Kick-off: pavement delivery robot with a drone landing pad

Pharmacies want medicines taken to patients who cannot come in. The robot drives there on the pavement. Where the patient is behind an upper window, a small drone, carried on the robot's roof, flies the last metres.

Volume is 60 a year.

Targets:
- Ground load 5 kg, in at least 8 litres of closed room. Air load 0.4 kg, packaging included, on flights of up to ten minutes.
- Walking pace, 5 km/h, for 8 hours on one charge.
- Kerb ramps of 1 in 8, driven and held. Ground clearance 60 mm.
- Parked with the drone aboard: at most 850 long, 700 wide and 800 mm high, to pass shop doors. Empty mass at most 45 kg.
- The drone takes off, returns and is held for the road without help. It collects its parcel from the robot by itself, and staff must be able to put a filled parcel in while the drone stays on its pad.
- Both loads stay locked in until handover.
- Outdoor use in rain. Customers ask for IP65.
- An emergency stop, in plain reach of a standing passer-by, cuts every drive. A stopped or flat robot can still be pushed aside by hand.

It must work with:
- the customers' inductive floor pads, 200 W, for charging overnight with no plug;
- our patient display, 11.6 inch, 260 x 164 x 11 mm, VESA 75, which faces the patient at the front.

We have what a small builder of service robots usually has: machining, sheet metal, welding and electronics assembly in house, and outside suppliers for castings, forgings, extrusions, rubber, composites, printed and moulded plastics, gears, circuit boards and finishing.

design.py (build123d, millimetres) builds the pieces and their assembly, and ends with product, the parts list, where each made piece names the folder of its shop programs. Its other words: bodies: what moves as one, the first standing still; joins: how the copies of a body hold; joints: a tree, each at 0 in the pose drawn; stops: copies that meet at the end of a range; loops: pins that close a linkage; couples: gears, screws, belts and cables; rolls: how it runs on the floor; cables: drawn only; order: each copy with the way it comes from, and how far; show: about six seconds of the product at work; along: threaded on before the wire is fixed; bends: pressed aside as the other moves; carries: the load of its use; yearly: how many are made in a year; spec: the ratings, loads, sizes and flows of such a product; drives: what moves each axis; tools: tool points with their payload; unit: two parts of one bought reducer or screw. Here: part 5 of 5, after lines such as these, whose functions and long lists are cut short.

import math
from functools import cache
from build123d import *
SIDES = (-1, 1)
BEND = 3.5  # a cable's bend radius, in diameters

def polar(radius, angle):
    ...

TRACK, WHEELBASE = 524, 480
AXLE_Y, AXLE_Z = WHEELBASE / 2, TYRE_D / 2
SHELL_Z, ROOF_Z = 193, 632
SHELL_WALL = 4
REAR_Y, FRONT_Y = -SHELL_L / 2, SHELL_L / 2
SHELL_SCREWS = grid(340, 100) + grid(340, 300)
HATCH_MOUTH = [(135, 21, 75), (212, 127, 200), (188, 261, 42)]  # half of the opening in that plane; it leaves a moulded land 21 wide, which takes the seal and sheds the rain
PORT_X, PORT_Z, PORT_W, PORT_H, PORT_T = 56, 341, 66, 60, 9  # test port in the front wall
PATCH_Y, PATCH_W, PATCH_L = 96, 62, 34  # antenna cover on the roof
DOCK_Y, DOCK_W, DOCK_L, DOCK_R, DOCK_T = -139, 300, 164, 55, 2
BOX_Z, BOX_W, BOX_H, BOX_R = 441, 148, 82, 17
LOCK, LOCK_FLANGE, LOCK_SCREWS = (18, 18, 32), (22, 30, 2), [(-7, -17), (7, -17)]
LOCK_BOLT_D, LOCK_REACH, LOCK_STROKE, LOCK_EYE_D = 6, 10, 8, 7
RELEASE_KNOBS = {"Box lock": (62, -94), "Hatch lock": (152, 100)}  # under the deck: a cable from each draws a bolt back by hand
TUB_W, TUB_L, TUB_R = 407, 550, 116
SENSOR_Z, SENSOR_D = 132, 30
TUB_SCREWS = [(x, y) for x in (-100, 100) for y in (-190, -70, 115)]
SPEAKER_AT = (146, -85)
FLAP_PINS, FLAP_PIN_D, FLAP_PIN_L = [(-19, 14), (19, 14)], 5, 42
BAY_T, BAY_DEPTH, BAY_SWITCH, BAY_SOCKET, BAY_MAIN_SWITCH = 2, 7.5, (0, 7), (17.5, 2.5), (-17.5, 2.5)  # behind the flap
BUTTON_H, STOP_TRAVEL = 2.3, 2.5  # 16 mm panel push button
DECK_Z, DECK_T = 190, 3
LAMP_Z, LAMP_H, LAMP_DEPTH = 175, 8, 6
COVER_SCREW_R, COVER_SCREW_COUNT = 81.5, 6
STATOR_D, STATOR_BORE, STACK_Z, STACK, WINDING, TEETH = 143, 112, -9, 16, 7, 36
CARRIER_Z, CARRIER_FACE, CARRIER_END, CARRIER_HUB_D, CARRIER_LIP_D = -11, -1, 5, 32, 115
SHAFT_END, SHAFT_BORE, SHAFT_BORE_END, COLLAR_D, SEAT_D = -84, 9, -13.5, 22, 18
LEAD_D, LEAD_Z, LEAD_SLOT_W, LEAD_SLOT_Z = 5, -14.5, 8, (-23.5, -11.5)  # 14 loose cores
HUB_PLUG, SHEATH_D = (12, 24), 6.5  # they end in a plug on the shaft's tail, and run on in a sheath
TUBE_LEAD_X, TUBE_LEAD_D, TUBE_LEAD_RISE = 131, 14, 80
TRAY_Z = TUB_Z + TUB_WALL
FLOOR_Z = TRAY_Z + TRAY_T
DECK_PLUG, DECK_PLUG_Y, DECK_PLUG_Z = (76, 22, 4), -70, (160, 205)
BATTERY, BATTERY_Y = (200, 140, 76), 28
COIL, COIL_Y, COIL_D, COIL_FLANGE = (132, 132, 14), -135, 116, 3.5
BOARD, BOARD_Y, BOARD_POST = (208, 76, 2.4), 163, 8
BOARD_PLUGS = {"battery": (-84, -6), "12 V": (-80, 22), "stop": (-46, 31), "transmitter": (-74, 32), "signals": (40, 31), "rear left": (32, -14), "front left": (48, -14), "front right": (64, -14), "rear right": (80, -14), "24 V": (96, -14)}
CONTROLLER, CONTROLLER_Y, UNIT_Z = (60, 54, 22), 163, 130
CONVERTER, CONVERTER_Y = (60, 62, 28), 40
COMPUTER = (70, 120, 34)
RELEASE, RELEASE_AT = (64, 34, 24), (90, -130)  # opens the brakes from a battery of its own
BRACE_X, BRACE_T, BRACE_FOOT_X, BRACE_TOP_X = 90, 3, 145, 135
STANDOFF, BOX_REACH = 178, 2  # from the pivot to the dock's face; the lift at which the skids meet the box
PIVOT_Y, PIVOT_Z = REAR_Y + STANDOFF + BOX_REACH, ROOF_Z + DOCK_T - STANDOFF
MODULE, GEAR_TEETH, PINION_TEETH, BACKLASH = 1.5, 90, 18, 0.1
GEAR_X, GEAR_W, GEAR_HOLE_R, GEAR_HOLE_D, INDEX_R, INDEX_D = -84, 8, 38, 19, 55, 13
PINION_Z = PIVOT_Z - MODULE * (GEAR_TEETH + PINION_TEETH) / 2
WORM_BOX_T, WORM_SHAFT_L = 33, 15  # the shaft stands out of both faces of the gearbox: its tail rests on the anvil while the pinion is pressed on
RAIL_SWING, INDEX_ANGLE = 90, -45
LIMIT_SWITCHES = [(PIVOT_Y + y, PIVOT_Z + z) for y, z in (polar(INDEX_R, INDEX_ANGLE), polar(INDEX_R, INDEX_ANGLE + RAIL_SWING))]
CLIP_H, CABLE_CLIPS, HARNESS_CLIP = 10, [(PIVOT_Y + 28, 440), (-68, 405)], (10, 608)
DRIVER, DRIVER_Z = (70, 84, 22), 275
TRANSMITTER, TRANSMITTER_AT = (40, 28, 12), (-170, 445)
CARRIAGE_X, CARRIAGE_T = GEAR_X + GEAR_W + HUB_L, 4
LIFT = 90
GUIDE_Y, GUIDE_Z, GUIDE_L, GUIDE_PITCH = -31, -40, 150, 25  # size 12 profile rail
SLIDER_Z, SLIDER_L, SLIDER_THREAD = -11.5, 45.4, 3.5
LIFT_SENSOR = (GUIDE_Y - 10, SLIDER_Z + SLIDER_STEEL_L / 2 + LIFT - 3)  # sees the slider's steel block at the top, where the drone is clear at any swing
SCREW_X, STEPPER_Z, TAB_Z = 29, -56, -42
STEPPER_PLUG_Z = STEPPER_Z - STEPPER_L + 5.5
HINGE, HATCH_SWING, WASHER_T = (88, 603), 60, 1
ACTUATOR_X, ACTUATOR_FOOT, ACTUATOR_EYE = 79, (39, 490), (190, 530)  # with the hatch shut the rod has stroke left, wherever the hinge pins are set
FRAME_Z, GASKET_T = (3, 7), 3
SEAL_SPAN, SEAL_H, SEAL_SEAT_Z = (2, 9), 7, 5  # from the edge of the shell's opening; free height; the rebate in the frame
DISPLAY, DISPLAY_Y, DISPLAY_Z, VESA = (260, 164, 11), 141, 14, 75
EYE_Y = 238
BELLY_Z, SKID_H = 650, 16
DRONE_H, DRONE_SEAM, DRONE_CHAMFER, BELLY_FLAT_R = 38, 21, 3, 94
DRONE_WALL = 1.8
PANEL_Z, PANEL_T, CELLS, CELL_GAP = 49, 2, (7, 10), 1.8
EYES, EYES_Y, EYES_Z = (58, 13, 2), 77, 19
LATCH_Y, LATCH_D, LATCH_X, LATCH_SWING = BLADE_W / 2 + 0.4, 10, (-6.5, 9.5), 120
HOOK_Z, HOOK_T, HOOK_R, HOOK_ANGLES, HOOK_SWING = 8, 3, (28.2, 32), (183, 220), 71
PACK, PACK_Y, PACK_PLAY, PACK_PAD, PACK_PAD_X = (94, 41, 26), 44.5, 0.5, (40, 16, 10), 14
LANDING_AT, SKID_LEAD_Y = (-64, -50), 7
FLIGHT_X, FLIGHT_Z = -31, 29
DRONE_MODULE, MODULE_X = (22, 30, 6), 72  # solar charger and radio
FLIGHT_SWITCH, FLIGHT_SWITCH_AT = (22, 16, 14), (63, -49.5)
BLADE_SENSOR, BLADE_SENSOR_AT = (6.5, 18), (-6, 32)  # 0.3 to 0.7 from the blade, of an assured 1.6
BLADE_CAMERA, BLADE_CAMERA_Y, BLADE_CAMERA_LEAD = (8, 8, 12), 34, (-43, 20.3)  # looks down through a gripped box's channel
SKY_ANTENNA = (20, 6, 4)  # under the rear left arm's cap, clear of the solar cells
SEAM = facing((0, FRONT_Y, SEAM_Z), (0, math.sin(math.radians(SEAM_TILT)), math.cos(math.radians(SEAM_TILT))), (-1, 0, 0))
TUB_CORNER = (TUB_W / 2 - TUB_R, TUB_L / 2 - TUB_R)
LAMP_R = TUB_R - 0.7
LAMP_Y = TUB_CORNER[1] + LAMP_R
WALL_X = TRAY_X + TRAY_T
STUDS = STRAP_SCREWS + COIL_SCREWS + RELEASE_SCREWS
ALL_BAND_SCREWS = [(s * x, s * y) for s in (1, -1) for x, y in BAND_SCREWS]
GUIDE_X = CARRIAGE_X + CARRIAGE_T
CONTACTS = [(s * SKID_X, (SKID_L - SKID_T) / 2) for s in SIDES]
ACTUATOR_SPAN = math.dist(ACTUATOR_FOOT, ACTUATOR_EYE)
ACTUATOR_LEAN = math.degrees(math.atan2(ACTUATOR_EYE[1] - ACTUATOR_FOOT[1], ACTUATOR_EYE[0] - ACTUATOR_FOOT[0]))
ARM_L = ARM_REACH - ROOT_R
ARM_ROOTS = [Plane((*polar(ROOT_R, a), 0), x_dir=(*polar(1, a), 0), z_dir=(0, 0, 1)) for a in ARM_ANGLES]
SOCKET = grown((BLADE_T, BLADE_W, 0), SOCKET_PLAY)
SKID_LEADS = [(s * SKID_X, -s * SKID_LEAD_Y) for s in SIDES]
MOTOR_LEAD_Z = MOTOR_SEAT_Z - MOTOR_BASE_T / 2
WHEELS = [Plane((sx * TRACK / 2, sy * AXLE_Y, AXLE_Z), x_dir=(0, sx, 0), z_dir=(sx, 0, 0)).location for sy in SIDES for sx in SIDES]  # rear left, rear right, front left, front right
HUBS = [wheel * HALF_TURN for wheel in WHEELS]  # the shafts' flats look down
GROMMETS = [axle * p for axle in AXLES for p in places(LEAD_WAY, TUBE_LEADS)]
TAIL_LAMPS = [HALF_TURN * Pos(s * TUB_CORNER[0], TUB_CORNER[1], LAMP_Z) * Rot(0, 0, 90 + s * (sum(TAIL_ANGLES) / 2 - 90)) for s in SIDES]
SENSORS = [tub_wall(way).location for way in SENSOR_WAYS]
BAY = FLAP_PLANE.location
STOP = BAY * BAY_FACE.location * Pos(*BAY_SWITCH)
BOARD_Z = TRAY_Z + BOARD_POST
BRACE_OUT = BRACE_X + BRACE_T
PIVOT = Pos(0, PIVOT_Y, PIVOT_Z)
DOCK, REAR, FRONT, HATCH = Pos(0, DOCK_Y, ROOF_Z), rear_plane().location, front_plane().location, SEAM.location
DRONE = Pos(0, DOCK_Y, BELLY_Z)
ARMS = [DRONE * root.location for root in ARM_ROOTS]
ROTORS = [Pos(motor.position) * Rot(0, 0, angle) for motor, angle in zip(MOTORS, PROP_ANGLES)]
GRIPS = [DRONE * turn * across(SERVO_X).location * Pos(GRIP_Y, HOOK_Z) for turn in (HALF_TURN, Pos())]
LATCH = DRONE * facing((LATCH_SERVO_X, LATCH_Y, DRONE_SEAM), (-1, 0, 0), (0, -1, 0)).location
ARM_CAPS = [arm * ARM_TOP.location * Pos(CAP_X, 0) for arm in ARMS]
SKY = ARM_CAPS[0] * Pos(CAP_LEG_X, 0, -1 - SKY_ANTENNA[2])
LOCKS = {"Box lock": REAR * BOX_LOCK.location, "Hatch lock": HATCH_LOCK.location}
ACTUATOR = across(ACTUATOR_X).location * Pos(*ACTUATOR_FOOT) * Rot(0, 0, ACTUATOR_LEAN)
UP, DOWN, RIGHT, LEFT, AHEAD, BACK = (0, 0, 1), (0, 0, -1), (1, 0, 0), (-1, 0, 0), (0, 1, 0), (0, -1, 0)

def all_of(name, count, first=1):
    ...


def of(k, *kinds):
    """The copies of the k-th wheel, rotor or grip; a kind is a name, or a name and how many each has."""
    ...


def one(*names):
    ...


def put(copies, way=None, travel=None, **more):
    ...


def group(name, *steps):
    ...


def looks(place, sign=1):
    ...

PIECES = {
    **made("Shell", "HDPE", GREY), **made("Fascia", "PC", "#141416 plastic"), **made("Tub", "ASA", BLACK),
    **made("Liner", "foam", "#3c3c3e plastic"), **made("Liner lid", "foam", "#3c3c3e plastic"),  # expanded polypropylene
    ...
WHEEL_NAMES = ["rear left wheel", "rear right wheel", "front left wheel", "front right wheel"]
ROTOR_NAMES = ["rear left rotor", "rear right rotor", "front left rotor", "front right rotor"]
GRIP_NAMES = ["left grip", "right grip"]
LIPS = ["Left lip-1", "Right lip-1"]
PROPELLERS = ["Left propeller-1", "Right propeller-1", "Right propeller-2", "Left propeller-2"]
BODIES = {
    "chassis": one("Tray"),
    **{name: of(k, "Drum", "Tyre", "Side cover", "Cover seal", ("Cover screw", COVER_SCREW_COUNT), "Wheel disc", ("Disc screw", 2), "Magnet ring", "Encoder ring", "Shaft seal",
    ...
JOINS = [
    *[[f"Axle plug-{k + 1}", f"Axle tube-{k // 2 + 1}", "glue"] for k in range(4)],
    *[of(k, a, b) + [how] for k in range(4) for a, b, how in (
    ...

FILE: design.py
def hinge(name, on, moves, at, axis, **more):
    return {"name": name, "type": "hinge", "on": on, "moves": moves, "at": tuple(at), "axis": axis, **more}


def slide(name, on, moves, at, axis, stroke, **more):
    return {"name": name, "type": "slide", "on": on, "moves": moves, "at": tuple(at), "axis": axis, "range": [0, stroke], **more}


FLIGHT, BOX_DRAW = 300, LIFT - BOX_REACH
OPEN_EYE = Vector(0, *HINGE) + (Vector(0, *ACTUATOR_EYE) - Vector(0, *HINGE)).rotate(Axis.X, HATCH_SWING)
ACTUATOR_STROKE = (OPEN_EYE - Vector(0, *ACTUATOR_FOOT)).length - ACTUATOR_SPAN

JOINTS = [
    *[hinge(name, "chassis", name, place.position, LEFT) for name, place in zip(WHEEL_NAMES, WHEELS)],
    hinge("rail", "chassis", "carriage", PIVOT.position, RIGHT, range=[0, RAIL_SWING], after={"latch": LATCH_SWING, "lift": LIFT}),  # at full lift a gripped box clears the shoulder
    hinge("pinion", "chassis", "pinion", (GEAR_X, PIVOT_Y, PINION_Z), RIGHT),
    slide("lift", "carriage", "blade", (GUIDE_X, PIVOT_Y + GUIDE_Y, PIVOT_Z + SLIDER_Z), UP, LIFT),
    hinge("lead screw", "carriage", "lead screw", (SCREW_X, PIVOT_Y + GUIDE_Y, PIVOT_Z + STEPPER_Z), UP),
    slide("take-off", "blade", "drone", DRONE.position, UP, FLIGHT, comes_out=True, holds_by="load"),  # free flight
    hinge("latch", "drone", "latch", LATCH.position, RIGHT, range=[0, LATCH_SWING]),
    *[hinge(name, "drone", name, place.position, UP if k in (0, 3) else DOWN) for k, (name, place) in enumerate(zip(ROTOR_NAMES, ROTORS))],
    *[hinge(name, "drone", name, place.position, looks(place), range=[0, HOOK_SWING]) for name, place in zip(GRIP_NAMES, GRIPS)],
    slide("box", "chassis", "box", REAR.position, BACK, BOX_DRAW, comes_out=True, holds_by=one("Box lock bolt", "Box"), after={"box lock": LOCK_STROKE}),  # once drawn, it hangs in the hooks and flies with the drone
    slide("box lock", "chassis", "box bolt", LOCKS["Box lock"].position, DOWN, LOCK_STROKE),
    slide("hatch lock", "chassis", "hatch bolt", LOCKS["Hatch lock"].position, RIGHT, LOCK_STROKE),
    slide("stop", "chassis", "stop button", STOP.position, AHEAD, STOP_TRAVEL, holds_by=one("Stop button", "Stop switch")),
    slide("flap", "stop button", "flap", STOP.position, BACK, FLAP_PIN_L + 8, comes_out=True, holds_by=one("Flap magnet", "Button magnet")),
    hinge("hatch", "chassis", "hatch", (0, *HINGE), RIGHT, range=[0, HATCH_SWING], holds_by=one("Hatch actuator", "Hatch actuator rod"), after={"hatch lock": LOCK_STROKE, "lift": LIFT}),  # the raised propellers are clear of it
    hinge("actuator swing", "chassis", "actuator", (ACTUATOR_X, *ACTUATOR_FOOT), RIGHT),
    slide("actuator stroke", "actuator", "actuator rod", (ACTUATOR_X, *ACTUATOR_FOOT), (0, *polar(1, ACTUATOR_LEAN)), ACTUATOR_STROKE),
]

DRIVES = [
    *[{"joint": name, "by": of(k, "Stator", "Magnet ring"), "rated": 4, "peak": 12, "speed": 960, "brake": True} for k, name in enumerate(WHEEL_NAMES)],
    {"joint": "rail", "by": one("Rail motor", "Rail motor shaft"), "rated": 10, "peak": 11, "speed": 10, "brake": True},  # as far as the slip ring holds; its worm locks itself
    {"joint": "lift", "by": one("Lift motor", "Lead screw"), "rated": 50, "peak": 85, "speed": 20},
    {"joint": "latch", "by": one("Latch servo", "Latch servo output"), "rated": 0.09, "peak": 0.18, "speed": 500},
    *[{"joint": name, "by": of(k, "Rotor motor", "Rotor bell"), "rated": 0.1, "peak": 0.18, "speed": 48000} for k, name in enumerate(ROTOR_NAMES)],
    *[{"joint": name, "by": of(k, "Grip servo", "Grip servo output"), "rated": 0.09, "peak": 0.18, "speed": 500} for k, name in enumerate(GRIP_NAMES)],
    {"joint": "actuator stroke", "by": one("Hatch actuator", "Hatch actuator rod"), "rated": 100, "peak": 200, "speed": 8},
    *[{"joint": name.lower(), "by": one(name, f"{name} bolt"), "rated": 3, "peak": 8, "speed": 100} for name in LOCKS],
]


def wheel_steps(k):
    out, back, name = looks(WHEELS[k]), looks(WHEELS[k], -1), WHEEL_NAMES[k]
    return [
        group(f"{name} stator", put(of(k, "Stator carrier")), put(of(k, "Stator", "Winding"), out, 40), put(of(k, "Encoder reader"), back, 30), put(of(k, ("Reader screw", 2)), back, 20),
              put(of(k, "Brake", "Brake disc"), out, 40), put(of(k, ("Brake screw", 3)), out, 30)),
        group(f"{name} shaft", put(of(k, "Hub shaft")), put(of(k, "Key"), DOWN, 15), put([f"@{name} stator"], out, 50), put(of(k, "Carrier circlip"), out, 25),
              put(of(k, "Lead potting"), in_place="poured"), put(of(k, "Hub plug"), back, 15)),
        group(f"{name} cover", put(of(k, "Side cover")), put(of(k, "Cover bearing inner ring", "Cover bearing outer ring"), back, 20), put(of(k, "Cover seal"), back, 20)),
        group(name, put(of(k, "Drum")), put(of(k, "Shaft seal"), back, 15), put(of(k, "Drum bearing inner ring", "Drum bearing outer ring"), out, 70), put(of(k, "Encoder ring"), out, 60),
              put(of(k, "Magnet ring"), out, 45), put(of(k, "Tyre"), out, 70), put([f"@{name} shaft"], out, 160), put([f"@{name} cover"], out, 35), put(of(k, ("Cover screw", COVER_SCREW_COUNT)), out, 20),
              put(of(k, "Wheel disc"), out, 20), put(of(k, ("Disc screw", 2)), out, 20)),
        put([f"@{name}"], out, 80), put(of(k, ("Shaft screw", 2)), DOWN, 30)]


def arm_steps(k):
    cap = [group("antenna cap", put(one("Arm cap")), put(one("Drone antenna"), looks(SKY, -1), 15))] if k == 0 else []
    return cap + [group(f"arm {k + 1}", put(of(k, "Drone arm")), put(of(k, "Rotor motor", "Rotor bell"), DOWN, 25), put(of(k, ("Rotor motor screw", 4)), UP, 15), put(["@antenna cap"] if cap else of(k, "Arm cap"), looks(ARM_CAPS[k]), 15),
                        put([PROPELLERS[k]], DOWN, 20), put(of(k, ("Propeller screw", 2)), DOWN, 15)), put([f"@arm {k + 1}"], UP, 50)]


def drawn_back(lock):
    return {f"{lock} bolt-1": tuple(LOCK_STROKE * v for v in looks(LOCKS[lock]))}


def on_hatch(*moves):
    """Moves up the seam and square to it."""
    return [tuple(SEAM.y_dir * up + SEAM.z_dir * out) for up, out in moves]


DISPLAY_TILT, OUT_OF_FRAME = 22, (0, 200, -70)
RAISED = {"Guide slider-1": (0, 0, 70)}
UNDER_POCKET, BEHIND_PORT = [(0, 0, -40), (0, 100, 0), (0, 0, -200)], [(0, -100, 0), (0, 0, -260)]
ORDER = [
    put(one("Tray")), put(one(("Standoff", 4), ("Stud", len(STUDS))), DOWN, 15), put(all_of("Tub nut", len(TUB_SCREWS)), UP, 130), put(all_of("Unit nut", 8), RIGHT, 15), put(all_of("Unit nut", 6, 9), LEFT, 15),
    put(one("Power board"), UP, 130), put(all_of("Board screw", 4), UP, 20),
    put(one("Charging receiver"), UP, 130), put(all_of("Receiver nut", 4), UP, 20), put(one("Brake release"), UP, 130), put(all_of("Release nut", 2), UP, 20),
    put(all_of("Battery pad", 2), UP, 130), put(one("Battery"), UP, 130), put(one("Battery strap"), UP, 130), put(all_of("Strap nut", 4), UP, 20),
    put(["Motor controller-1", "Motor controller-3"] + one("Converter 24 V", "Converter 12 V"), LEFT, 50), put(all_of("Unit screw", 8), LEFT, 20),
    put(["Motor controller-2", "Motor controller-4", "Computer-1"], RIGHT, 50), put(all_of("Unit screw", 6, 9), RIGHT, 20),
    put(all_of("Saddle", 4), UP, 80), *[put(of(k, ("Ear screw", 2)), looks(WHEELS[k]), 15) for k in range(4)],
    group("bay", put(one("Service bay")), put(one("Stop switch", "Stop button"), BACK, 45), put(one("Stop switch nut"), AHEAD, 45), put(one("Button magnet"), BACK, 10), put(one("Service socket", "Main switch"), AHEAD, 50)),
    group("tub", put(one("Tub")), *[step for k, place in enumerate(SENSORS) for step in (put(of(k, "Sensor bezel"), looks(place), 20), put(of(k, "Range camera"), looks(place), 20))],
          put(["@bay"], AHEAD, 30), put(one("Speaker"), UP, 100), put(one("Rim seal"), UP, 10)),
    put(["@tub"], DOWN, 130), put(all_of("Tub screw", len(TUB_SCREWS)), DOWN, 15), put(one("Drain pipe"), UP, 130),
    group("flap", put(one("Flap")), put(one("Flap magnet"), AHEAD, 45)), put(["@flap"], BACK, FLAP_PIN_L + 8),
    *[group(f"axle {k + 1}", put(of(k, "Axle tube")), *[step for n, way in zip((2 * k, 2 * k + 1), (LEFT, RIGHT)) for step in (put(of(n, "Nut bar"), way, 130), put(of(n, "Nut bar screw"), UP, 15))]) for k in range(2)],
    put(["@axle 1"], RIGHT, 480), put(["@axle 2"], RIGHT, 480), put(all_of("Saddle screw", 8), UP, 40),
    *[put(of(k, "Axle plug"), looks(WHEELS[k]), 50) for k in range(4)],
    *[put(of(k, "Tube grommet"), path=[tuple(Plane(p).z_dir * 9), (0, 0, 80)]) for k, p in enumerate(GROMMETS)],
    *[step for k in range(4) for step in wheel_steps(k)],
    group("front band", put(one("Front band")), put(one("Head lamp"), AHEAD, 20), put(one("Head lens"), AHEAD, 20)),
    group("rear band", put(one("Rear band")), *[put(of(k, kind), Plane(TAIL_LAMPS[k]).x_dir, 25) for k in range(2) for kind in ("Tail lamp", "Tail lens")]),
    group("bridge", put(one("Pinion bridge")), put(one("Pinion bearing inner ring", "Pinion bearing outer ring"), LEFT, 25), put(one("Bridge dowel", "Bridge diamond pin"), LEFT, 15)),
    group("pinion", put(one("Pinion")), put(one("Slip ring"), LEFT, 15)),
    group("left brace", put(one("Left brace")), put(of(0, ("Dock nut", 2)), DOWN, 10), put(one("Rail motor", "Rail motor shaft"), LEFT, 30), put(all_of("Rail motor screw", 2), RIGHT, 15),
          put(["@pinion"], RIGHT, 25), put(of(0, "Roof pad"), UP, 10),
          put(all_of("Limit switch", 2), LEFT, 20), put(all_of("Limit switch nut", 2), RIGHT, 10), put(one("Harness clip"), RIGHT, 10)),
    group("right brace", put(one("Right brace")), put(all_of("Controller nut", 2), LEFT, 10), put(of(1, ("Dock nut", 2)), DOWN, 10), put(one("Foot pin nut"), RIGHT, 10),
          put(one("Rail controller"), RIGHT, 20), put(all_of("Controller screw", 2), RIGHT, 15), put(all_of("Cable clip", 2), LEFT, 10), put(one("Stop transmitter"), RIGHT, 15), put(of(1, "Roof pad"), UP, 10),
          put(one("Foot pin washer"), LEFT, 20), put(one("Hatch actuator", "Hatch actuator rod"), LEFT, 20), put(one("Foot pin"), LEFT, 35)),
    group("carriage plate", put(one("Carriage")), put(one("Guide rail", "Guide slider"), RIGHT, 20), put(all_of("Guide screw", 4, 3), RIGHT, 20), put(all_of("Guide screw", 2), RIGHT, 20, aside=RAISED), put(all_of("Lift stop spacer", 2), RIGHT, 15), put(all_of("Lift stop", 2), RIGHT, 15),
          put(one("Lift motor", "Lead screw"), DOWN, 160), put(all_of("Lift motor screw", 4), UP, 15), put(one("Lift sensor"), LEFT, 15)),
    group("blade", put(one("Blade")), put(one("Lead nut"), DOWN, 20), put(all_of("Nut screw", 4), DOWN, 15)),
    group("carriage", put(one("Carriage hub")), put(["Pivot bearing inner ring-1", "Pivot bearing outer ring-1"], LEFT, 15), put(["Pivot bearing inner ring-2", "Pivot bearing outer ring-2"], RIGHT, 15),
          put(["@carriage plate"], RIGHT, 20), put(all_of("Carriage screw", 4), RIGHT, 15, aside=RAISED), put(["@blade"], UP, 160), put(all_of("Blade washer", 4), RIGHT, 10), put(all_of("Blade screw", 4), RIGHT, 10),
          put(one("Pivot axle"), RIGHT, 160), put(one("Axle circlip"), LEFT, 20), put(one("Rail gear"), LEFT, 25), put(all_of("Gear screw", 4), LEFT, 20)),
    group("rail drive", put(["@left brace"]), put(["@carriage"], RIGHT, 40), put(["Axle washer-1"], LEFT, 10), put(["Axle screw-1"], LEFT, 25), put(["@bridge"], RIGHT, 25), put(all_of("Bridge screw", 2), RIGHT, 35),
          put(["@right brace"], RIGHT, 30), put(["Axle washer-2"], RIGHT, 10), put(["Axle screw-2"], RIGHT, 25)),
    group("hatch lock", put(one("Lock bracket")), put(one("Hatch lock", "Hatch lock bolt"), RIGHT, 20), put(all_of("Hatch lock screw", 2), RIGHT, 40),
          put(all_of("Hatch lock washer", 2), LEFT, 10), put(all_of("Hatch lock nut", 2), LEFT, 10)),
    group("dock", put(one("Dock plate")), put(all_of("Dock contact", 2), UP, 15)),
    *[group(f"rail {k + 1}", put(of(k, "Rail")), put([LIPS[k]], way, 15)) for k, way in enumerate((RIGHT, LEFT))],
    group("shell", put(one("Shell")), *[put([f"Shell insert-{k + 1}"], path=[(0, 0, 15), (-x / 2, 0, 0), (0, 0, -40)]) for k, (x, _) in enumerate(SHELL_SCREWS)],
          put(["@dock"], UP, 35), *[put([f"@rail {k + 1}"], path=[(0, 0, -18), (0, 120, -100), (0, 0, -350)]) for k in range(2)], put(one("Pocket"), BACK, 70),
          *[put(of(k, ("Rail screw", 3)), path=[(s * 15, 0, 0), (0, 0, -30), (0, 40, -30), (0, 0, -400)]) for k, s in enumerate(SIDES)],
          put(one("Box lock", "Box lock bolt"), path=UNDER_POCKET), put(all_of("Lock screw", 2), path=UNDER_POCKET),
          put(one("Test port"), AHEAD, 15), put(one("Test unit"), path=BEHIND_PORT), put(["@hatch lock"], path=BEHIND_PORT), put(all_of("Port screw", 2), path=[(0, -120, 0), (0, 0, -200)]),
          put(one("Antenna cover"), UP, 20), put(one("Antenna"), DOWN, 450), put(all_of("Antenna screw", 2), DOWN, 450)),
    group("display", put(one("Display plate")), put(one("Eye pin insert"), RIGHT, 12), put(one("Display"), looks(HATCH), 15), put(all_of("Display screw", 4), looks(HATCH, -1), 25)),
    group("hatch frame", put(one("Hatch frame")), put(one("Hatch gasket"), path=on_hatch((0, -37), (42, 0), (0, -50))), put(all_of("Plate insert", 4), looks(HATCH, -1), 12),
          put(one("Front camera"), looks(HATCH), 15), put(all_of("Camera screw", 2), looks(HATCH, -1), 12),
          put(["@display"], turn={"at": tuple(SEAM.from_local_coords((0, DISPLAY_Y + DISPLAY[1] / 2, DISPLAY_Z))), "axis": LEFT, "angle": DISPLAY_TILT}, path=on_hatch(polar(-45, DISPLAY_TILT), (0, -100))),
          put(all_of("Plate screw", 4), looks(HATCH, -1), 15)),
    group("liner lid", put(one("Liner lid")), put(one("Lid tab"), UP, 10)),
    group("upper body", put(one("Deck")), put(all_of("Band stud", len(ALL_BAND_SCREWS)), UP, 15), put(all_of("Brace stud", 4), DOWN, 20),
          put(["@front band"], DOWN, 20), put(["@rear band"], DOWN, 20), put(all_of("Band nut", len(ALL_BAND_SCREWS)), DOWN, 15), put(one("Drain pan"), DOWN, 40),
          put(all_of("Pan screw", 4), DOWN, 15), put(all_of("Release knob", 2), DOWN, 15),
          put(one("Deck plug"), UP, 40), put(all_of("Deck plug screw", 2), UP, 15), put(one("Liner"), UP, 30), put(["@liner lid"], UP, 20),
          put(all_of("Brace shim", 4), UP, 30), put(["@rail drive"], UP, 30), put(all_of("Brace washer", 4), UP, 20), put(all_of("Brace nut", 4), UP, 20),
          put(["@shell"], UP, 500), put(all_of("Dock screw", 4), UP, 20),
          put(["@hatch frame"], path=on_hatch((-7, 31), (-45, 0), (0, 70)), aside=drawn_back("Hatch lock")),
          *[step for k, s in enumerate(SIDES) for step in (put(of(k, "Hinge washer"), path=[(0, -20, 0), (s * 72, 0, 0), (0, 20, 0), OUT_OF_FRAME]), put(of(k, "Hinge pin"), path=[(s * 68, 0, 0), OUT_OF_FRAME]),
                                                           put(of(k, "Hinge nut"), path=[(-s * 48, 0, 0), *on_hatch((-150, 17), (-102, 0), (0, 90))]))],
          put(one("Eye pin"), path=[(95, 0, 0), (0, 160, 120)]),
          put(one("Fascia"), looks(HATCH), 80)),
    put(["@upper body"], UP, 60), put(all_of("Shell screw", len(SHELL_SCREWS)), DOWN, 145), put(all_of("Hole plug", len(SHELL_SCREWS)), DOWN, 12),
    group("box", put(one("Box")), put(one("Box lid"), DOWN, BOX_H)), put(["@box"], BACK, 50, aside=drawn_back("Box lock")),
    *[group(name, put(of(k, "Grip servo", "Grip servo output")), put(of(k, "Hook"), looks(GRIPS[k]), 10), put(of(k, "Hook screw"), looks(GRIPS[k]), 12)) for k, name in enumerate(GRIP_NAMES)],
    group("latch", put(one("Latch servo", "Latch servo output")), put(one("Latch bolt"), LEFT, 10)),
    group("solar roof", put(one("Solar rim")), put(one("Solar laminate", "Solar cells"), UP, 10)),
    group("drone back", put(one("Drone back")), put(one("Flight controller"), DOWN, 35), put(all_of("Flight controller screw", 4), DOWN, 10), put(one("Solar charger", "Drone radio", ("Flight battery pad", 2)), DOWN, 25),
          put(one("Blade sensor"), path=[(8, 0, 0), (0, -4, 0), (0, 0, -20)]), put(one("Vision computer"), UP, 15),
          put(["@solar roof"], UP, 20), put(all_of("Rim screw", 4), DOWN, 25)),
    group("drone", put(one("Drone belly")), put(all_of("Skid", 2), DOWN, 10), put(all_of("Skid screw", 4), DOWN, 20), put(one(("Peg", 4), "Blade camera"), DOWN, 20), put(all_of("Peg screw", 4), UP, 25),
          *[put([f"@{name}"], UP, 50) for name in GRIP_NAMES], put(["@latch"], UP, 30),
          put(all_of("Flight battery", 2), UP, 30), put(one(("Stereo camera", 2), "Landing camera", "Flight switch"), UP, 25), *[step for k in range(4) for step in arm_steps(k)], put(["@drone back"], UP, 45),
          put(all_of("Arm screw", 8), DOWN, 35)),
    put(["@drone"], UP, 80),
]

SPIN = {name: 2520 for name in ROTOR_NAMES}
SHOW = [
    {"move": {"latch": LATCH_SWING}, "light": True, "seconds": 0.2},
    {"move": {"roll": 400}, "seconds": 1},
    {"move": {"lift": LIFT, "hatch lock": LOCK_STROKE}, "seconds": 0.4},
    {"move": {"hatch": HATCH_SWING}, "seconds": 0.7},
    {"move": {"hatch": 0}, "seconds": 0.5},
    {"move": {"rail": RAIL_SWING, "hatch lock": 0}, "seconds": 0.9},
    {"move": {"lift": BOX_REACH}, "seconds": 0.4},
    {"move": {name: HOOK_SWING for name in GRIP_NAMES}, "seconds": 0.2},
    {"move": {"box lock": LOCK_STROKE}, "seconds": 0.1},
    {"move": {"lift": LIFT, "box": BOX_DRAW}, "seconds": 0.5},
    {"move": {"lift": BOX_REACH, "box": 0}, "seconds": 0.4},
    {"move": {"box lock": 0}, "seconds": 0.1},
    {"move": {name: 0 for name in GRIP_NAMES}, "seconds": 0.2},
    {"move": {"lift": LIFT}, "seconds": 0.3},
    {"move": {"rail": 0}, "seconds": 0.8},
    {"move": {"latch": 0}, "seconds": 0.2},
    {"move": {"take-off": FLIGHT, **SPIN}, "seconds": 1.4},
]


def cable(d, *way, place=Location(), finish="black rubber"):
    """A lead along corners; a name among them is the body that carries the corners after it."""
    body, corners = "chassis", []
    for item in way:
        if isinstance(item, str):
            body = item
        else:
            corners.append((body, (place * Pos(*item)).position))
    runs = [(b - a).normalized() for (_, a), (_, b) in zip(corners, corners[1:])]
    through = [(*corners[0], runs[0])]
    for (body, corner), before, after in zip(corners[1:], runs, runs[1:]):
        reach = BEND * d * math.tan(math.radians(before.get_angle(after)) / 2)
        through += [(body, corner - before * reach, before), (body, corner + after * reach, after)]
    through.append((*corners[-1], runs[-1]))
    return {"d": d, "finish": finish, "through": [[body, tuple(point), tuple(run)] for body, point, run in through]}


def cores(d, *way, step=(0, 0, 1)):
    """The two cores of a lead in the drone, side by side."""
    return [cable(d, "drone", *way, place=DRONE * Pos(Vector(step) * s * d / 2), finish=finish) for s, finish in zip(SIDES, ("black rubber", RED))]


def from_board(plug, z):
    """The first two corners of a lead that rises from a plug of the power board."""
    x, y = BOARD_PLUGS[plug]
    return (x, BOARD_Y + y, BOARD_Z + BOARD[2]), (x, BOARD_Y + y, z)


def socket_y(size, y, side):
    return y + side * (size[1] / 2 + 4)


def to_computer(end, z, y=100):
    """The last two corners of a lead that comes along x to one of the computer's socket strips."""
    return (SOCKET_X, end * y, z), (SOCKET_X, socket_y(COMPUTER, 0, end), z)


def to_driver(end, z, y):
    return (DRIVER_X, y, z), (DRIVER_X, socket_y(DRIVER, PIVOT_Y, end), z)


def to_release(y, z):
    """The last two corners of a lead that comes down on the brake release's socket strip."""
    x = RELEASE_AT[0] - RELEASE[1] / 2 - 2
    return (x, y, z), (x, y, FLOOR_Z + 17)


def to_deck(x, z):
    """The last two corners of a lead that comes down on the deck plug."""
    return (x, DECK_PLUG_Y, z), (x, DECK_PLUG_Y, DECK_PLUG_Z[1])


def wheel_leads(sx, sy):
    """From the winding to the plug on the shaft's tail, and from there to the controller."""
    x, y, tail, rise = sx * (TRACK / 2 + LEAD_Z), sy * AXLE_Y, TRACK / 2 + SHAFT_END, 52
    bend = (sx * TUBE_LEAD_X, sy * (AXLE_Y - rise / math.tan(math.radians(TUBE_LEAD_RISE))), AXLE_Z + rise)
    return [cable(LEAD_D, (x, y, AXLE_Z - LINK_R), (x, y, AXLE_Z), (sx * tail, y, AXLE_Z)),
            cable(SHEATH_D, (sx * (tail - HUB_PLUG[1]), y, AXLE_Z), (bend[0], y, AXLE_Z), bend, (bend[0], sy * socket_y(CONTROLLER, CONTROLLER_Y, 1), bend[2]))]


def rotor_lead(k):
    sx, sy = SIDES[k % 2], SIDES[k // 2]
    in_arm = [ARM_ROOTS[k].from_local_coords(p) for p in ((ARM_L - 11.5, 0, MOTOR_LEAD_Z), (ARM_L - 45, 0, MOTOR_LEAD_Z), (-55, 0, 20))]
    in_body = [(58, sy * 62, 32), (-24, sy * 62, 32), (-24, sy * 12, 31.3)] if sx > 0 else [(-58, sy * 56, 32), (-38, sy * 44, 32), (-38, sy * 12, 31.3)]
    return cable(2.5, "drone", *map(tuple, in_arm), *in_body, place=DRONE)


SOCKET_X, DRIVER_X, LINK_R = WALL_X + 11, BRACE_OUT + 11, STATOR_D / 2 - 13
INNER_Y, CONVERTER_END, SENSOR_END = socket_y(CONTROLLER, CONTROLLER_Y, -1), socket_y(CONVERTER, CONVERTER_Y, 1), TUB_L / 2 - 12.6
LAMP_MID_Z, TAIL_END = LAMP_Z + LAMP_H / 2, LAMP_R - LAMP_DEPTH - 3
CLIP_X, LIFT_PLUG_Z = BRACE_X - CLIP_H, PIVOT_Z + STEPPER_PLUG_Z
TRUNK_Z, DECK_PLUG_FACES = DECK_PLUG_Z[0] + 5, [DECK_PLUG_Y + s * DECK_PLUG[1] / 2 for s in SIDES]
SWITCH_TOP = DRONE_WALL + FLIGHT_SWITCH[2]
RED, BLUE = "red rubber", "blue rubber"
CABLES = [
    # supply
    cable(7, *from_board("battery", 130.7), (BOARD_PLUGS["battery"][0], BATTERY_Y + BATTERY[1] / 2 + 8, 130.7), finish=RED),
    cable(5, (-30, COIL_Y, 97), (-68, COIL_Y, 97), (-68, -90, 130.7), (-68, BATTERY_Y - BATTERY[1] / 2 - 8, 130.7), finish=RED),
    cable(3, *[tuple((BAY * Pos(*BAY_MAIN_SWITCH, z - BAY_DEPTH)).position) for z in (-BAY_T - 8, -70)], (-86, -130, 130.7), (-86, BATTERY_Y - BATTERY[1] / 2 - 8, 130.7)),
    cable(5, *from_board("front left", 108), (-20, 110, 108), (-SOCKET_X, 110, 108), (-SOCKET_X, INNER_Y, 108), finish=RED),
    cable(5, *from_board("front right", 108), (85, 110, 108), (SOCKET_X, 110, 108), (SOCKET_X, INNER_Y, 108), finish=RED),
    cable(5, *from_board("rear left", 116), (-108, 130, 116), (-108, -80, 116), (-SOCKET_X, -116, 116), (-SOCKET_X, -INNER_Y, 116), finish=RED),
    cable(5, *from_board("rear right", 116), (108, 130, 116), (108, -80, 116), (SOCKET_X, -116, 116), (SOCKET_X, -INNER_Y, 116), finish=RED),
    cable(4, *from_board("12 V", 150), (-100, 104, 150), (-SOCKET_X, 104, 150), (-SOCKET_X, CONVERTER_END, 150), finish=RED),
    cable(4, *from_board("24 V", 123), (40, 122, 123), (-106, 122, 123), (-106, -101, 123), (-SOCKET_X - 3.5, -101, 123), (-SOCKET_X - 3.5, -CONVERTER_END, 123), finish=RED),
    cable(3, (-SOCKET_X, -CONVERTER_END, 129), (-SOCKET_X, -95, 129), (-106, -95, 129), (-106, 95, 129), (-SOCKET_X, 95, 129), (-SOCKET_X, INNER_Y, 129), finish=RED),
    cable(4, (-SOCKET_X, CONVERTER_END, 142), (-SOCKET_X, 103, 142), *to_computer(1, 142, 103), finish=RED),
    cable(3, (-SOCKET_X, -CONVERTER_END, 150), (-SOCKET_X, -INNER_Y, 150), finish=RED),
    # two trunks to the deck plug, each with a loop that lets the upper body stand 200 higher while they are plugged
    cable(4, (-SOCKET_X, -CONVERTER_END, 140), (-SOCKET_X, -100, 140), (-96, -100, 140), (-96, -190, 155), (-32, -190, 155), (-32, -130, TRUNK_Z), (-32, DECK_PLUG_FACES[0], TRUNK_Z), finish=RED),
    cable(7, *to_computer(-1, 152, 104)[::-1], (78, -104, 152), (78, -182, 158), (-20, -182, 158), (-20, -130, TRUNK_Z), (-20, DECK_PLUG_FACES[0], TRUNK_Z), finish=BLUE),
    cable(4, *to_deck(28, 222)[::-1], (28, -40, 222), (DRIVER_X, -40, 222), *to_driver(1, 252, -40), finish=RED),
    # control
    cable(3, *from_board("signals", 158), (100, 110, 158), *to_computer(1, 158, 110), finish=BLUE),
    cable(4, *from_board("stop", 166), (-63, 100, 166), (-63, -170, 166), *[tuple((STOP * Pos(0, 0, z)).position) for z in (-58, -33)]),
    cable(3, *from_board("transmitter", 172), (-76, -92, 172), (-102, -120, 148), (-102, -196, 148), (-8, -196, 148), (-8, -130, TRUNK_Z), (-8, DECK_PLUG_FACES[0], TRUNK_Z)),
    cable(3, *[tuple((BAY * Pos(BAY_MAIN_SWITCH[0], BAY_MAIN_SWITCH[1] + 3, z - BAY_DEPTH)).position) for z in (-BAY_T - 8, -62)], (60, -192, 122), *to_release(-150, 122)),
    cable(3, *to_release(-132, 126)[::-1], (98, -102, 126), (SOCKET_X, -102, 108), (SOCKET_X, -INNER_Y, 108), finish=RED),
    cable(3, *to_release(-114, 114)[::-1], (84, -92, 114), *to_computer(-1, 112, 92), finish=RED),
    *[cable(3, (SOCKET_X + 3, s * socket_y(COMPUTER, 0, 1), 124), (SOCKET_X + 3, s * INNER_Y, 124), finish=BLUE) for s in SIDES],
    *[cable(3, (-SOCKET_X, s * INNER_Y, 133), (-SOCKET_X, s * 115, 133), (SOCKET_X, s * 115, 133), (SOCKET_X, s * INNER_Y, 133), finish=BLUE) for s in SIDES],
    cable(3, *to_deck(18, 234)[::-1], (18, -32, 234), (DRIVER_X, -32, 234), *to_driver(1, 260, -32), finish=BLUE),
    # wheels
    *[lead for sy in SIDES for sx in SIDES for lead in wheel_leads(sx, sy)],
    *[cable(3, (-49, 0, CARRIER_Z - 1.5), (-LINK_R, 0, CARRIER_Z - 2.5), place=hub) for hub in HUBS],
    *[cable(3, (*polar(36, 30), CARRIER_FACE), (*polar(36, 30), LEAD_Z), (*polar(LINK_R, 30), LEAD_Z), place=hub) for hub in HUBS],
    # sensors, lamps and speaker
    *[cable(3, (0, s * SENSOR_END, SENSOR_Z), (0, s * 200, SENSOR_Z), (60, s * 108, 128), *to_computer(s, 128, 108)) for s in SIDES],
    cable(3, (TUB_W / 2 - 12.6, 0, SENSOR_Z), (161, 0, SENSOR_Z), (161, 82, SENSOR_Z), *to_computer(1, SENSOR_Z, 82)),
    cable(3, (12.6 - TUB_W / 2, 0, SENSOR_Z), (-161, 0, SENSOR_Z), (-161, 94, 155), (100, 94, 155), *to_computer(1, 153, 94)),
    cable(3, *[tuple((BAY * Pos(*BAY_SOCKET, z - BAY_DEPTH)).position) for z in (-BAY_T - 8, -70)], (60, -108, 140), *to_computer(-1, 140, 108)),
    cable(3, (*SPEAKER_AT, TRAY_Z + 5.5), (*SPEAKER_AT, 88), *to_computer(-1, 103, -SPEAKER_AT[1])),
    cable(3, *[(s * (TUB_CORNER[0] + x), -TUB_CORNER[1] - y, LAMP_MID_Z) for s in SIDES for x, y in [polar(TAIL_END, 83), polar(82, 83)][::-s]]),
    cable(3, *[(TUB_CORNER[0] + x, -TUB_CORNER[1] - y, LAMP_MID_Z) for x, y in (polar(TAIL_END, 75), polar(80, 75))], (108, DECK_PLUG_Y, LAMP_MID_Z), (DECK_PLUG[0] / 2, DECK_PLUG_Y, LAMP_MID_Z)),
    cable(3, (25, LAMP_Y - LAMP_DEPTH - 3, LAMP_MID_Z), (25, DECK_PLUG_FACES[1], LAMP_MID_Z)),
    cable(3, (PORT_X, FRONT_Y - SHELL_WALL - 36, PORT_Z + 9), (PORT_X, 240, PORT_Z + 9), (152, 240, 300), (152, -22, 242), (6, -22, 242), *to_deck(6, 242)),
    cable(3, (0, PATCH_Y, ROOF_Z - SHELL_WALL - 6), (0, PATCH_Y, 600), (0, 40, 600), (-40, -28, 440), (-40, -28, 260), *to_deck(-12, 235)),
    # rail, lift, dock, locks and hatch
    cable(3, (DRIVER_X - 4, TRANSMITTER_AT[0], TRANSMITTER_AT[1] - TRANSMITTER[0] / 2), (DRIVER_X - 4, TRANSMITTER_AT[0], 400), (126, -150, 350), (126, -48, 228), (34, -48, 228), *to_deck(34, 228)),
    *[cable(4, (*at, DECK_Z + DECK_T + 5), *way, *[tuple((LOCKS[name] * Pos(4, 0, z)).position) for z in (58, LOCK[2])])  # the release cables
      for (name, at), way in zip(RELEASE_KNOBS.items(), ([(*RELEASE_KNOBS["Box lock"], 270)], [(*RELEASE_KNOBS["Hatch lock"], 225), (170, 215, 320)]))],
    cable(3, *[tuple((LOCKS["Box lock"] * Pos(0, 0, z)).position) for z in (LOCK[2], 60)], *to_driver(-1, 273, -230)),
    cable(3, *[tuple((LOCKS["Hatch lock"] * Pos(0, 0, z)).position) for z in (LOCK[2], 55)], (160, 230, 330), (160, -20, 294), *to_driver(1, 294, -56)),
    cable(2, "carriage", *[(x, LIFT_SENSOR[0], z) for x, z in ((CARRIAGE_X - 18, LIFT_SENSOR[1]), (-48, LIFT_SENSOR[1]), (-48, STEPPER_PLUG_Z), (SCREW_X - 21.15, STEPPER_PLUG_Z))], place=PIVOT),
    cable(4, (-BRACE_OUT - WORM_BOX_T / 2, PIVOT_Y, PINION_Z - 106), (-BRACE_OUT - WORM_BOX_T / 2, PIVOT_Y, 248), (-BRACE_OUT - WORM_BOX_T / 2, -210, 248), *to_driver(-1, 248, -210)),
    *[cable(3, (-BRACE_X - 25, y, z), (x, y, z), (x, y, low), (x, -220, low), *to_driver(-1, low, -220)) for (y, z), x, low in zip(LIMIT_SWITCHES, (-138, -144), (266, 258))],
    cable(3, "carriage", (SCREW_X + 26, PIVOT_Y + GUIDE_Y, LIFT_PLUG_Z), (70, PIVOT_Y + GUIDE_Y, LIFT_PLUG_Z), (70, PIVOT_Y + GUIDE_Y, 425), (70, PIVOT_Y - 24, 480), "chassis", (CLIP_X, CABLE_CLIPS[0][0], 480),
          (CLIP_X, CABLE_CLIPS[0][0], 345), (CLIP_X, -48, 325), (DRIVER_X, -48, 305), *to_driver(1, 282, -48)),
    *[cable(2, (x, DOCK_Y + y, ROOF_Z + DOCK_T - 10), (x, DOCK_Y + y, z), (DRIVER_X + 12, DOCK_Y + y, z), (DRIVER_X + 12, -190, z - 60), *to_driver(-1, z - 290, -190), finish=RED) for (x, y), z in zip(CONTACTS, (586, 578))],
    cable(3, "actuator", tuple((ACTUATOR * Pos(9, -18)).position), tuple((ACTUATOR * Pos(-20, -24)).position), "chassis", (CLIP_X, CABLE_CLIPS[1][0], 430), (CLIP_X, CABLE_CLIPS[1][0], 385), (CLIP_X, -30, 350), (DRIVER_X, -30, 320), *to_driver(1, 270, -30)),
    cable(3, "hatch", (0, EYE_Y, FRAME_Z[1]), (0, EYE_Y, -20), (0, DISPLAY_Y + 2, -20), (0, DISPLAY_Y + 2, DISPLAY_Z - 6), place=HATCH),
    cable(2, "hatch", (30, HATCH_MOUTH[-1][1] + SEAL_SPAN[0], 1.8), (30, 251, 1.8), (30, 251, -20), (9, DISPLAY_Y + 2, -20), (9, DISPLAY_Y + 2, DISPLAY_Z - 6), place=HATCH),
    cable(4, "hatch", tuple((HATCH * Pos(-9, DISPLAY_Y - 2, DISPLAY_Z - 6)).position), tuple((HATCH * Pos(-9, DISPLAY_Y - 2, -24)).position), (-50, 130, 545), (-50, 92, 585), "chassis", (-CLIP_X, 45, HARNESS_CLIP[1]), (-CLIP_X, -28, HARNESS_CLIP[1]),
          (-52, -28, 440), (-52, -28, 260), *to_deck(-26, 235)),
    # drone
    *[rotor_lead(k) for k in range(4)],

    *cores(3.5, (-27, PACK_Y - PACK[1] / 2, 10.5), (-27, 8, 10.5), (-27, 8, FLIGHT_Z - 5), step=RIGHT),
    cable(3.5, "drone", (-27, PACK[1] / 2 - PACK_Y, 10.5), (-27, -8, 10.5), (-27, -8, FLIGHT_Z - 5), place=DRONE),
    cable(3.5, "drone", *[(x, FLIGHT_SWITCH_AT[1], 12) for x in (PACK[0] / 2, FLIGHT_SWITCH_AT[0] - FLIGHT_SWITCH[0] / 2)], place=DRONE, finish=RED),
    cable(3.5, "drone", (*FLIGHT_SWITCH_AT, SWITCH_TOP), (*FLIGHT_SWITCH_AT, 30), (42, -30, 30), (-8, -30, 30), (-20, -18.5, 30), place=DRONE, finish=RED),
    *cores(1.2, (SOCKET[0] / 2 + 0.3 + BLADE_SENSOR[1], *BLADE_SENSOR_AT), (27, *BLADE_SENSOR_AT), (34, -23, 34), (70, -24, 28), (70, -45, 28), (70, -45, SWITCH_TOP)),
    cable(1.2, "drone", tuple((SKY * Pos(-SKY_ANTENNA[0] / 2, 0, 2)).position), *[tuple((ARMS[0] * Pos(*p)).position) for p in ((20, 0, 23), (-55, 0, 23))], *[tuple((DRONE * Pos(-MODULE_X - 4, y, 33)).position) for y in (-34, -DRONE_MODULE[1] / 2)]),
    *[core for s in SIDES for core in cores(1.2, (-10, s * 67.5, EYES_Z + EYES[1] / 2), (-10, s * 67.5, 34.6), (-10, s * 40, 34.6), (-29, s * 34, 32), (-29, s * 22.5, 32), (-29, s * 22.5, DRONE_H), step=RIGHT)],
    *cores(1.2, (33, 2, DRONE_SEAM + 6.1), (33, 2, 32), (33, -19, 32), (4, -19, 32), (-10.5, -19, 28), (-11, -11, 27), (-14.4, -5, 27), step=(0.6, 0.6, 0.6)),
    *cores(1.2, (46, 2, HOOK_Z + 6.1), (46, 2, 22), (36, -19, 22), (-10, -19, 22), (-22, -12, 23.9), step=(0.6, 0.6, 0.6)),
    *cores(1.2, (*LANDING_AT, DRONE_WALL + 7), (*LANDING_AT, 22), (-52, -22, 22), (-43, -21.5, 26), (-43, -21.5, DRONE_H), step=RIGHT),
    *cores(1.2, (-BLADE_CAMERA[0] / 2, BLADE_CAMERA_Y, -5), (-30, BLADE_CAMERA_Y, -5), (*BLADE_CAMERA_LEAD, -5), (*BLADE_CAMERA_LEAD, DRONE_H), step=AHEAD),
    *cores(1.2, (-33.5, 22, DRONE_H), (-33.5, 22, 33), (-33.5, 12, 33), (-33.5, 6, FLIGHT_Z + 2.2), step=RIGHT),
    *cores(1.2, (-40, -12, HOOK_Z + 6.1), (-40, -12, FLIGHT_Z - 5), step=AHEAD),
    *cores(1.5, (61, 28, PANEL_Z), (61, 28, 33), (66, 15, 33), step=RIGHT),
    *cores(1.2, (61, -12, 33), (48, -12, 33), (36, -19, 25.3), (-10, -19, 25.3), (-20, -14, 25.3)),
    *cores(1.2, (-61, 9, 32), (-42, 9, 31.2), step=AHEAD),
    cable(1.5, "drone", (*SKID_LEADS[1], 0), (*SKID_LEADS[1], 30.2), place=DRONE, finish=RED),
    cable(1.5, "drone", (*SKID_LEADS[0], 0), (*SKID_LEADS[0], 22), (-60, 9, 26), (-48, 9, 26), place=DRONE),
]

product = {
    "name": "Medicine delivery robot with docked solar drone",
    "yearly": 60,
    "pieces": PIECES,
    "bodies": BODIES,
    "joins": JOINS,
    "joints": JOINTS,
    "stops": [{"joint": "lift", "at": 0, "between": ["Guide slider-1", "Lift stop-1"]}, {"joint": "lift", "at": LIFT, "between": ["Guide slider-1", "Lift stop-2"]},
              {"joint": "box", "at": 0, "between": one("Box", "Pocket")}, {"joint": "flap", "at": 0, "between": one("Flap magnet", "Button magnet")},
              {"joint": "stop", "at": STOP_TRAVEL, "between": one("Stop button", "Stop switch")}, {"joint": "take-off", "at": 0, "between": one("Drone back", "Blade")}],
    "loops": [{"between": ["actuator rod", "hatch"], "at": (ACTUATOR_X, *ACTUATOR_EYE), "axis": RIGHT}],
    "couples": [{"follows": "pinion", "drive": "rail", "ratio": -GEAR_TEETH / PINION_TEETH, "between": one("Pinion", "Rail gear")},
                {"follows": "lead screw", "drive": "lift", "ratio": -360 / 2, "between": one("Lead screw", "Lead nut"), "unit": True}],
    "bends": [[lip, "Blade-1"] for lip in LIPS],
    "rolls": {"along": AHEAD, "wheels": [[name, f"Tyre-{k + 1}"] for k, name in enumerate(WHEEL_NAMES)]},
    "drives": DRIVES,
    "tools": [{"on": "Drone belly-1", "at": (0, DOCK_Y, BELLY_Z - SKID_H), "payload_kg": 0.4}],
    "carries": [{"on": ["Liner-1"], "newtons": 50}],
    # Rails. 36 V: battery, 20 Ah, 30 A fuse on the power board; the receiver charges it at 42 V, 4.7 A. The main switch shuts its management board off, and with it every rail of the robot.
    #   36 V drive: power board, through two stop relays in series, each of which alone breaks 40 A at 60 V direct current, and a 10 A fuse each, to the four motor controllers (6 A each at peak torque)
    #     and the 24 V converter. The precharge resistor has a relay of its own.
    #   24 V, 5 A: rail controller and locks, and the four brakes through their motor controllers.
    #   12 V, 10 A: its converter has a 10 A fuse ahead of the stop relays; computer, and from it display, lamps, speaker, the brake release's reserve and 5 V USB for cameras, test unit and service socket.
    #   14.8 V, 5 Ah: two flight batteries in series, through the flight switch (60 A), on the flight controller (4 x 20 A, 5 V); solar panel and dock charge them at 16.8 V, 2 A.
    # Hub motor, its Hall sensors, encoder and brake: motor controller, wheel lead through shaft, hub plug and axle tube; CAN from the computer.
    #   With the main switch pushed past off, the brake release opens all four brakes for a minute from its own reserve, by two cores that run with the CAN from controller to controller.
    # Rail motor with its encoder, limit switches, lift motor, lift sensor (in the motor's lead), hatch actuator (12 V output), both locks with their position switches
    #   and dock contacts: rail controller, a lead each; CAN from the computer. All that the upper body needs passes the deck plug.
    #   The lift finds its place upward, at its sensor; rail and hatch move only while that sensor is made.
    #   An axis that stalls is backed off, and so is the hatch when its gasket's contact edge (in the display's lead) is touched. Without power a hand can push rail and hatch open.
    # Stop switch: two loops behind a 1 A fuse, one in series with the first relay's coil and the stop transmitter, one with the second's and the precharge relay's.
    #   The watchdog on the power board reads both, and keeps the relays open until the operator resets it.
    #   Wheels, rail, lift and hatch then lose their supply, brakes and locks fall in, and the stop transmitter falls silent, even if a relay has welded.
    #   On that the flight switch cuts rotors and servos: at once if the blade sensor sees the blade or its lead is broken, and in flight once the drone is back on its blade.
    # Rotors, servos and the drone's radio with the antenna: flight controller, a lead each. Stereo, landing and blade cameras: vision computer, which steers the flight controller by a serial link.
    # The leads of one unit are drawn as one cable, and plugs are not drawn
    "cables": CABLES,
    "order": ORDER,
    "show": SHOW,
    # What rain passes the slot's lips is drained; neither they nor the vented drone are sealed to the IP65 of such robots
    "spec": {"grams": 35000, "volts": 36, "watts": 80, "run_hours": 8},
}
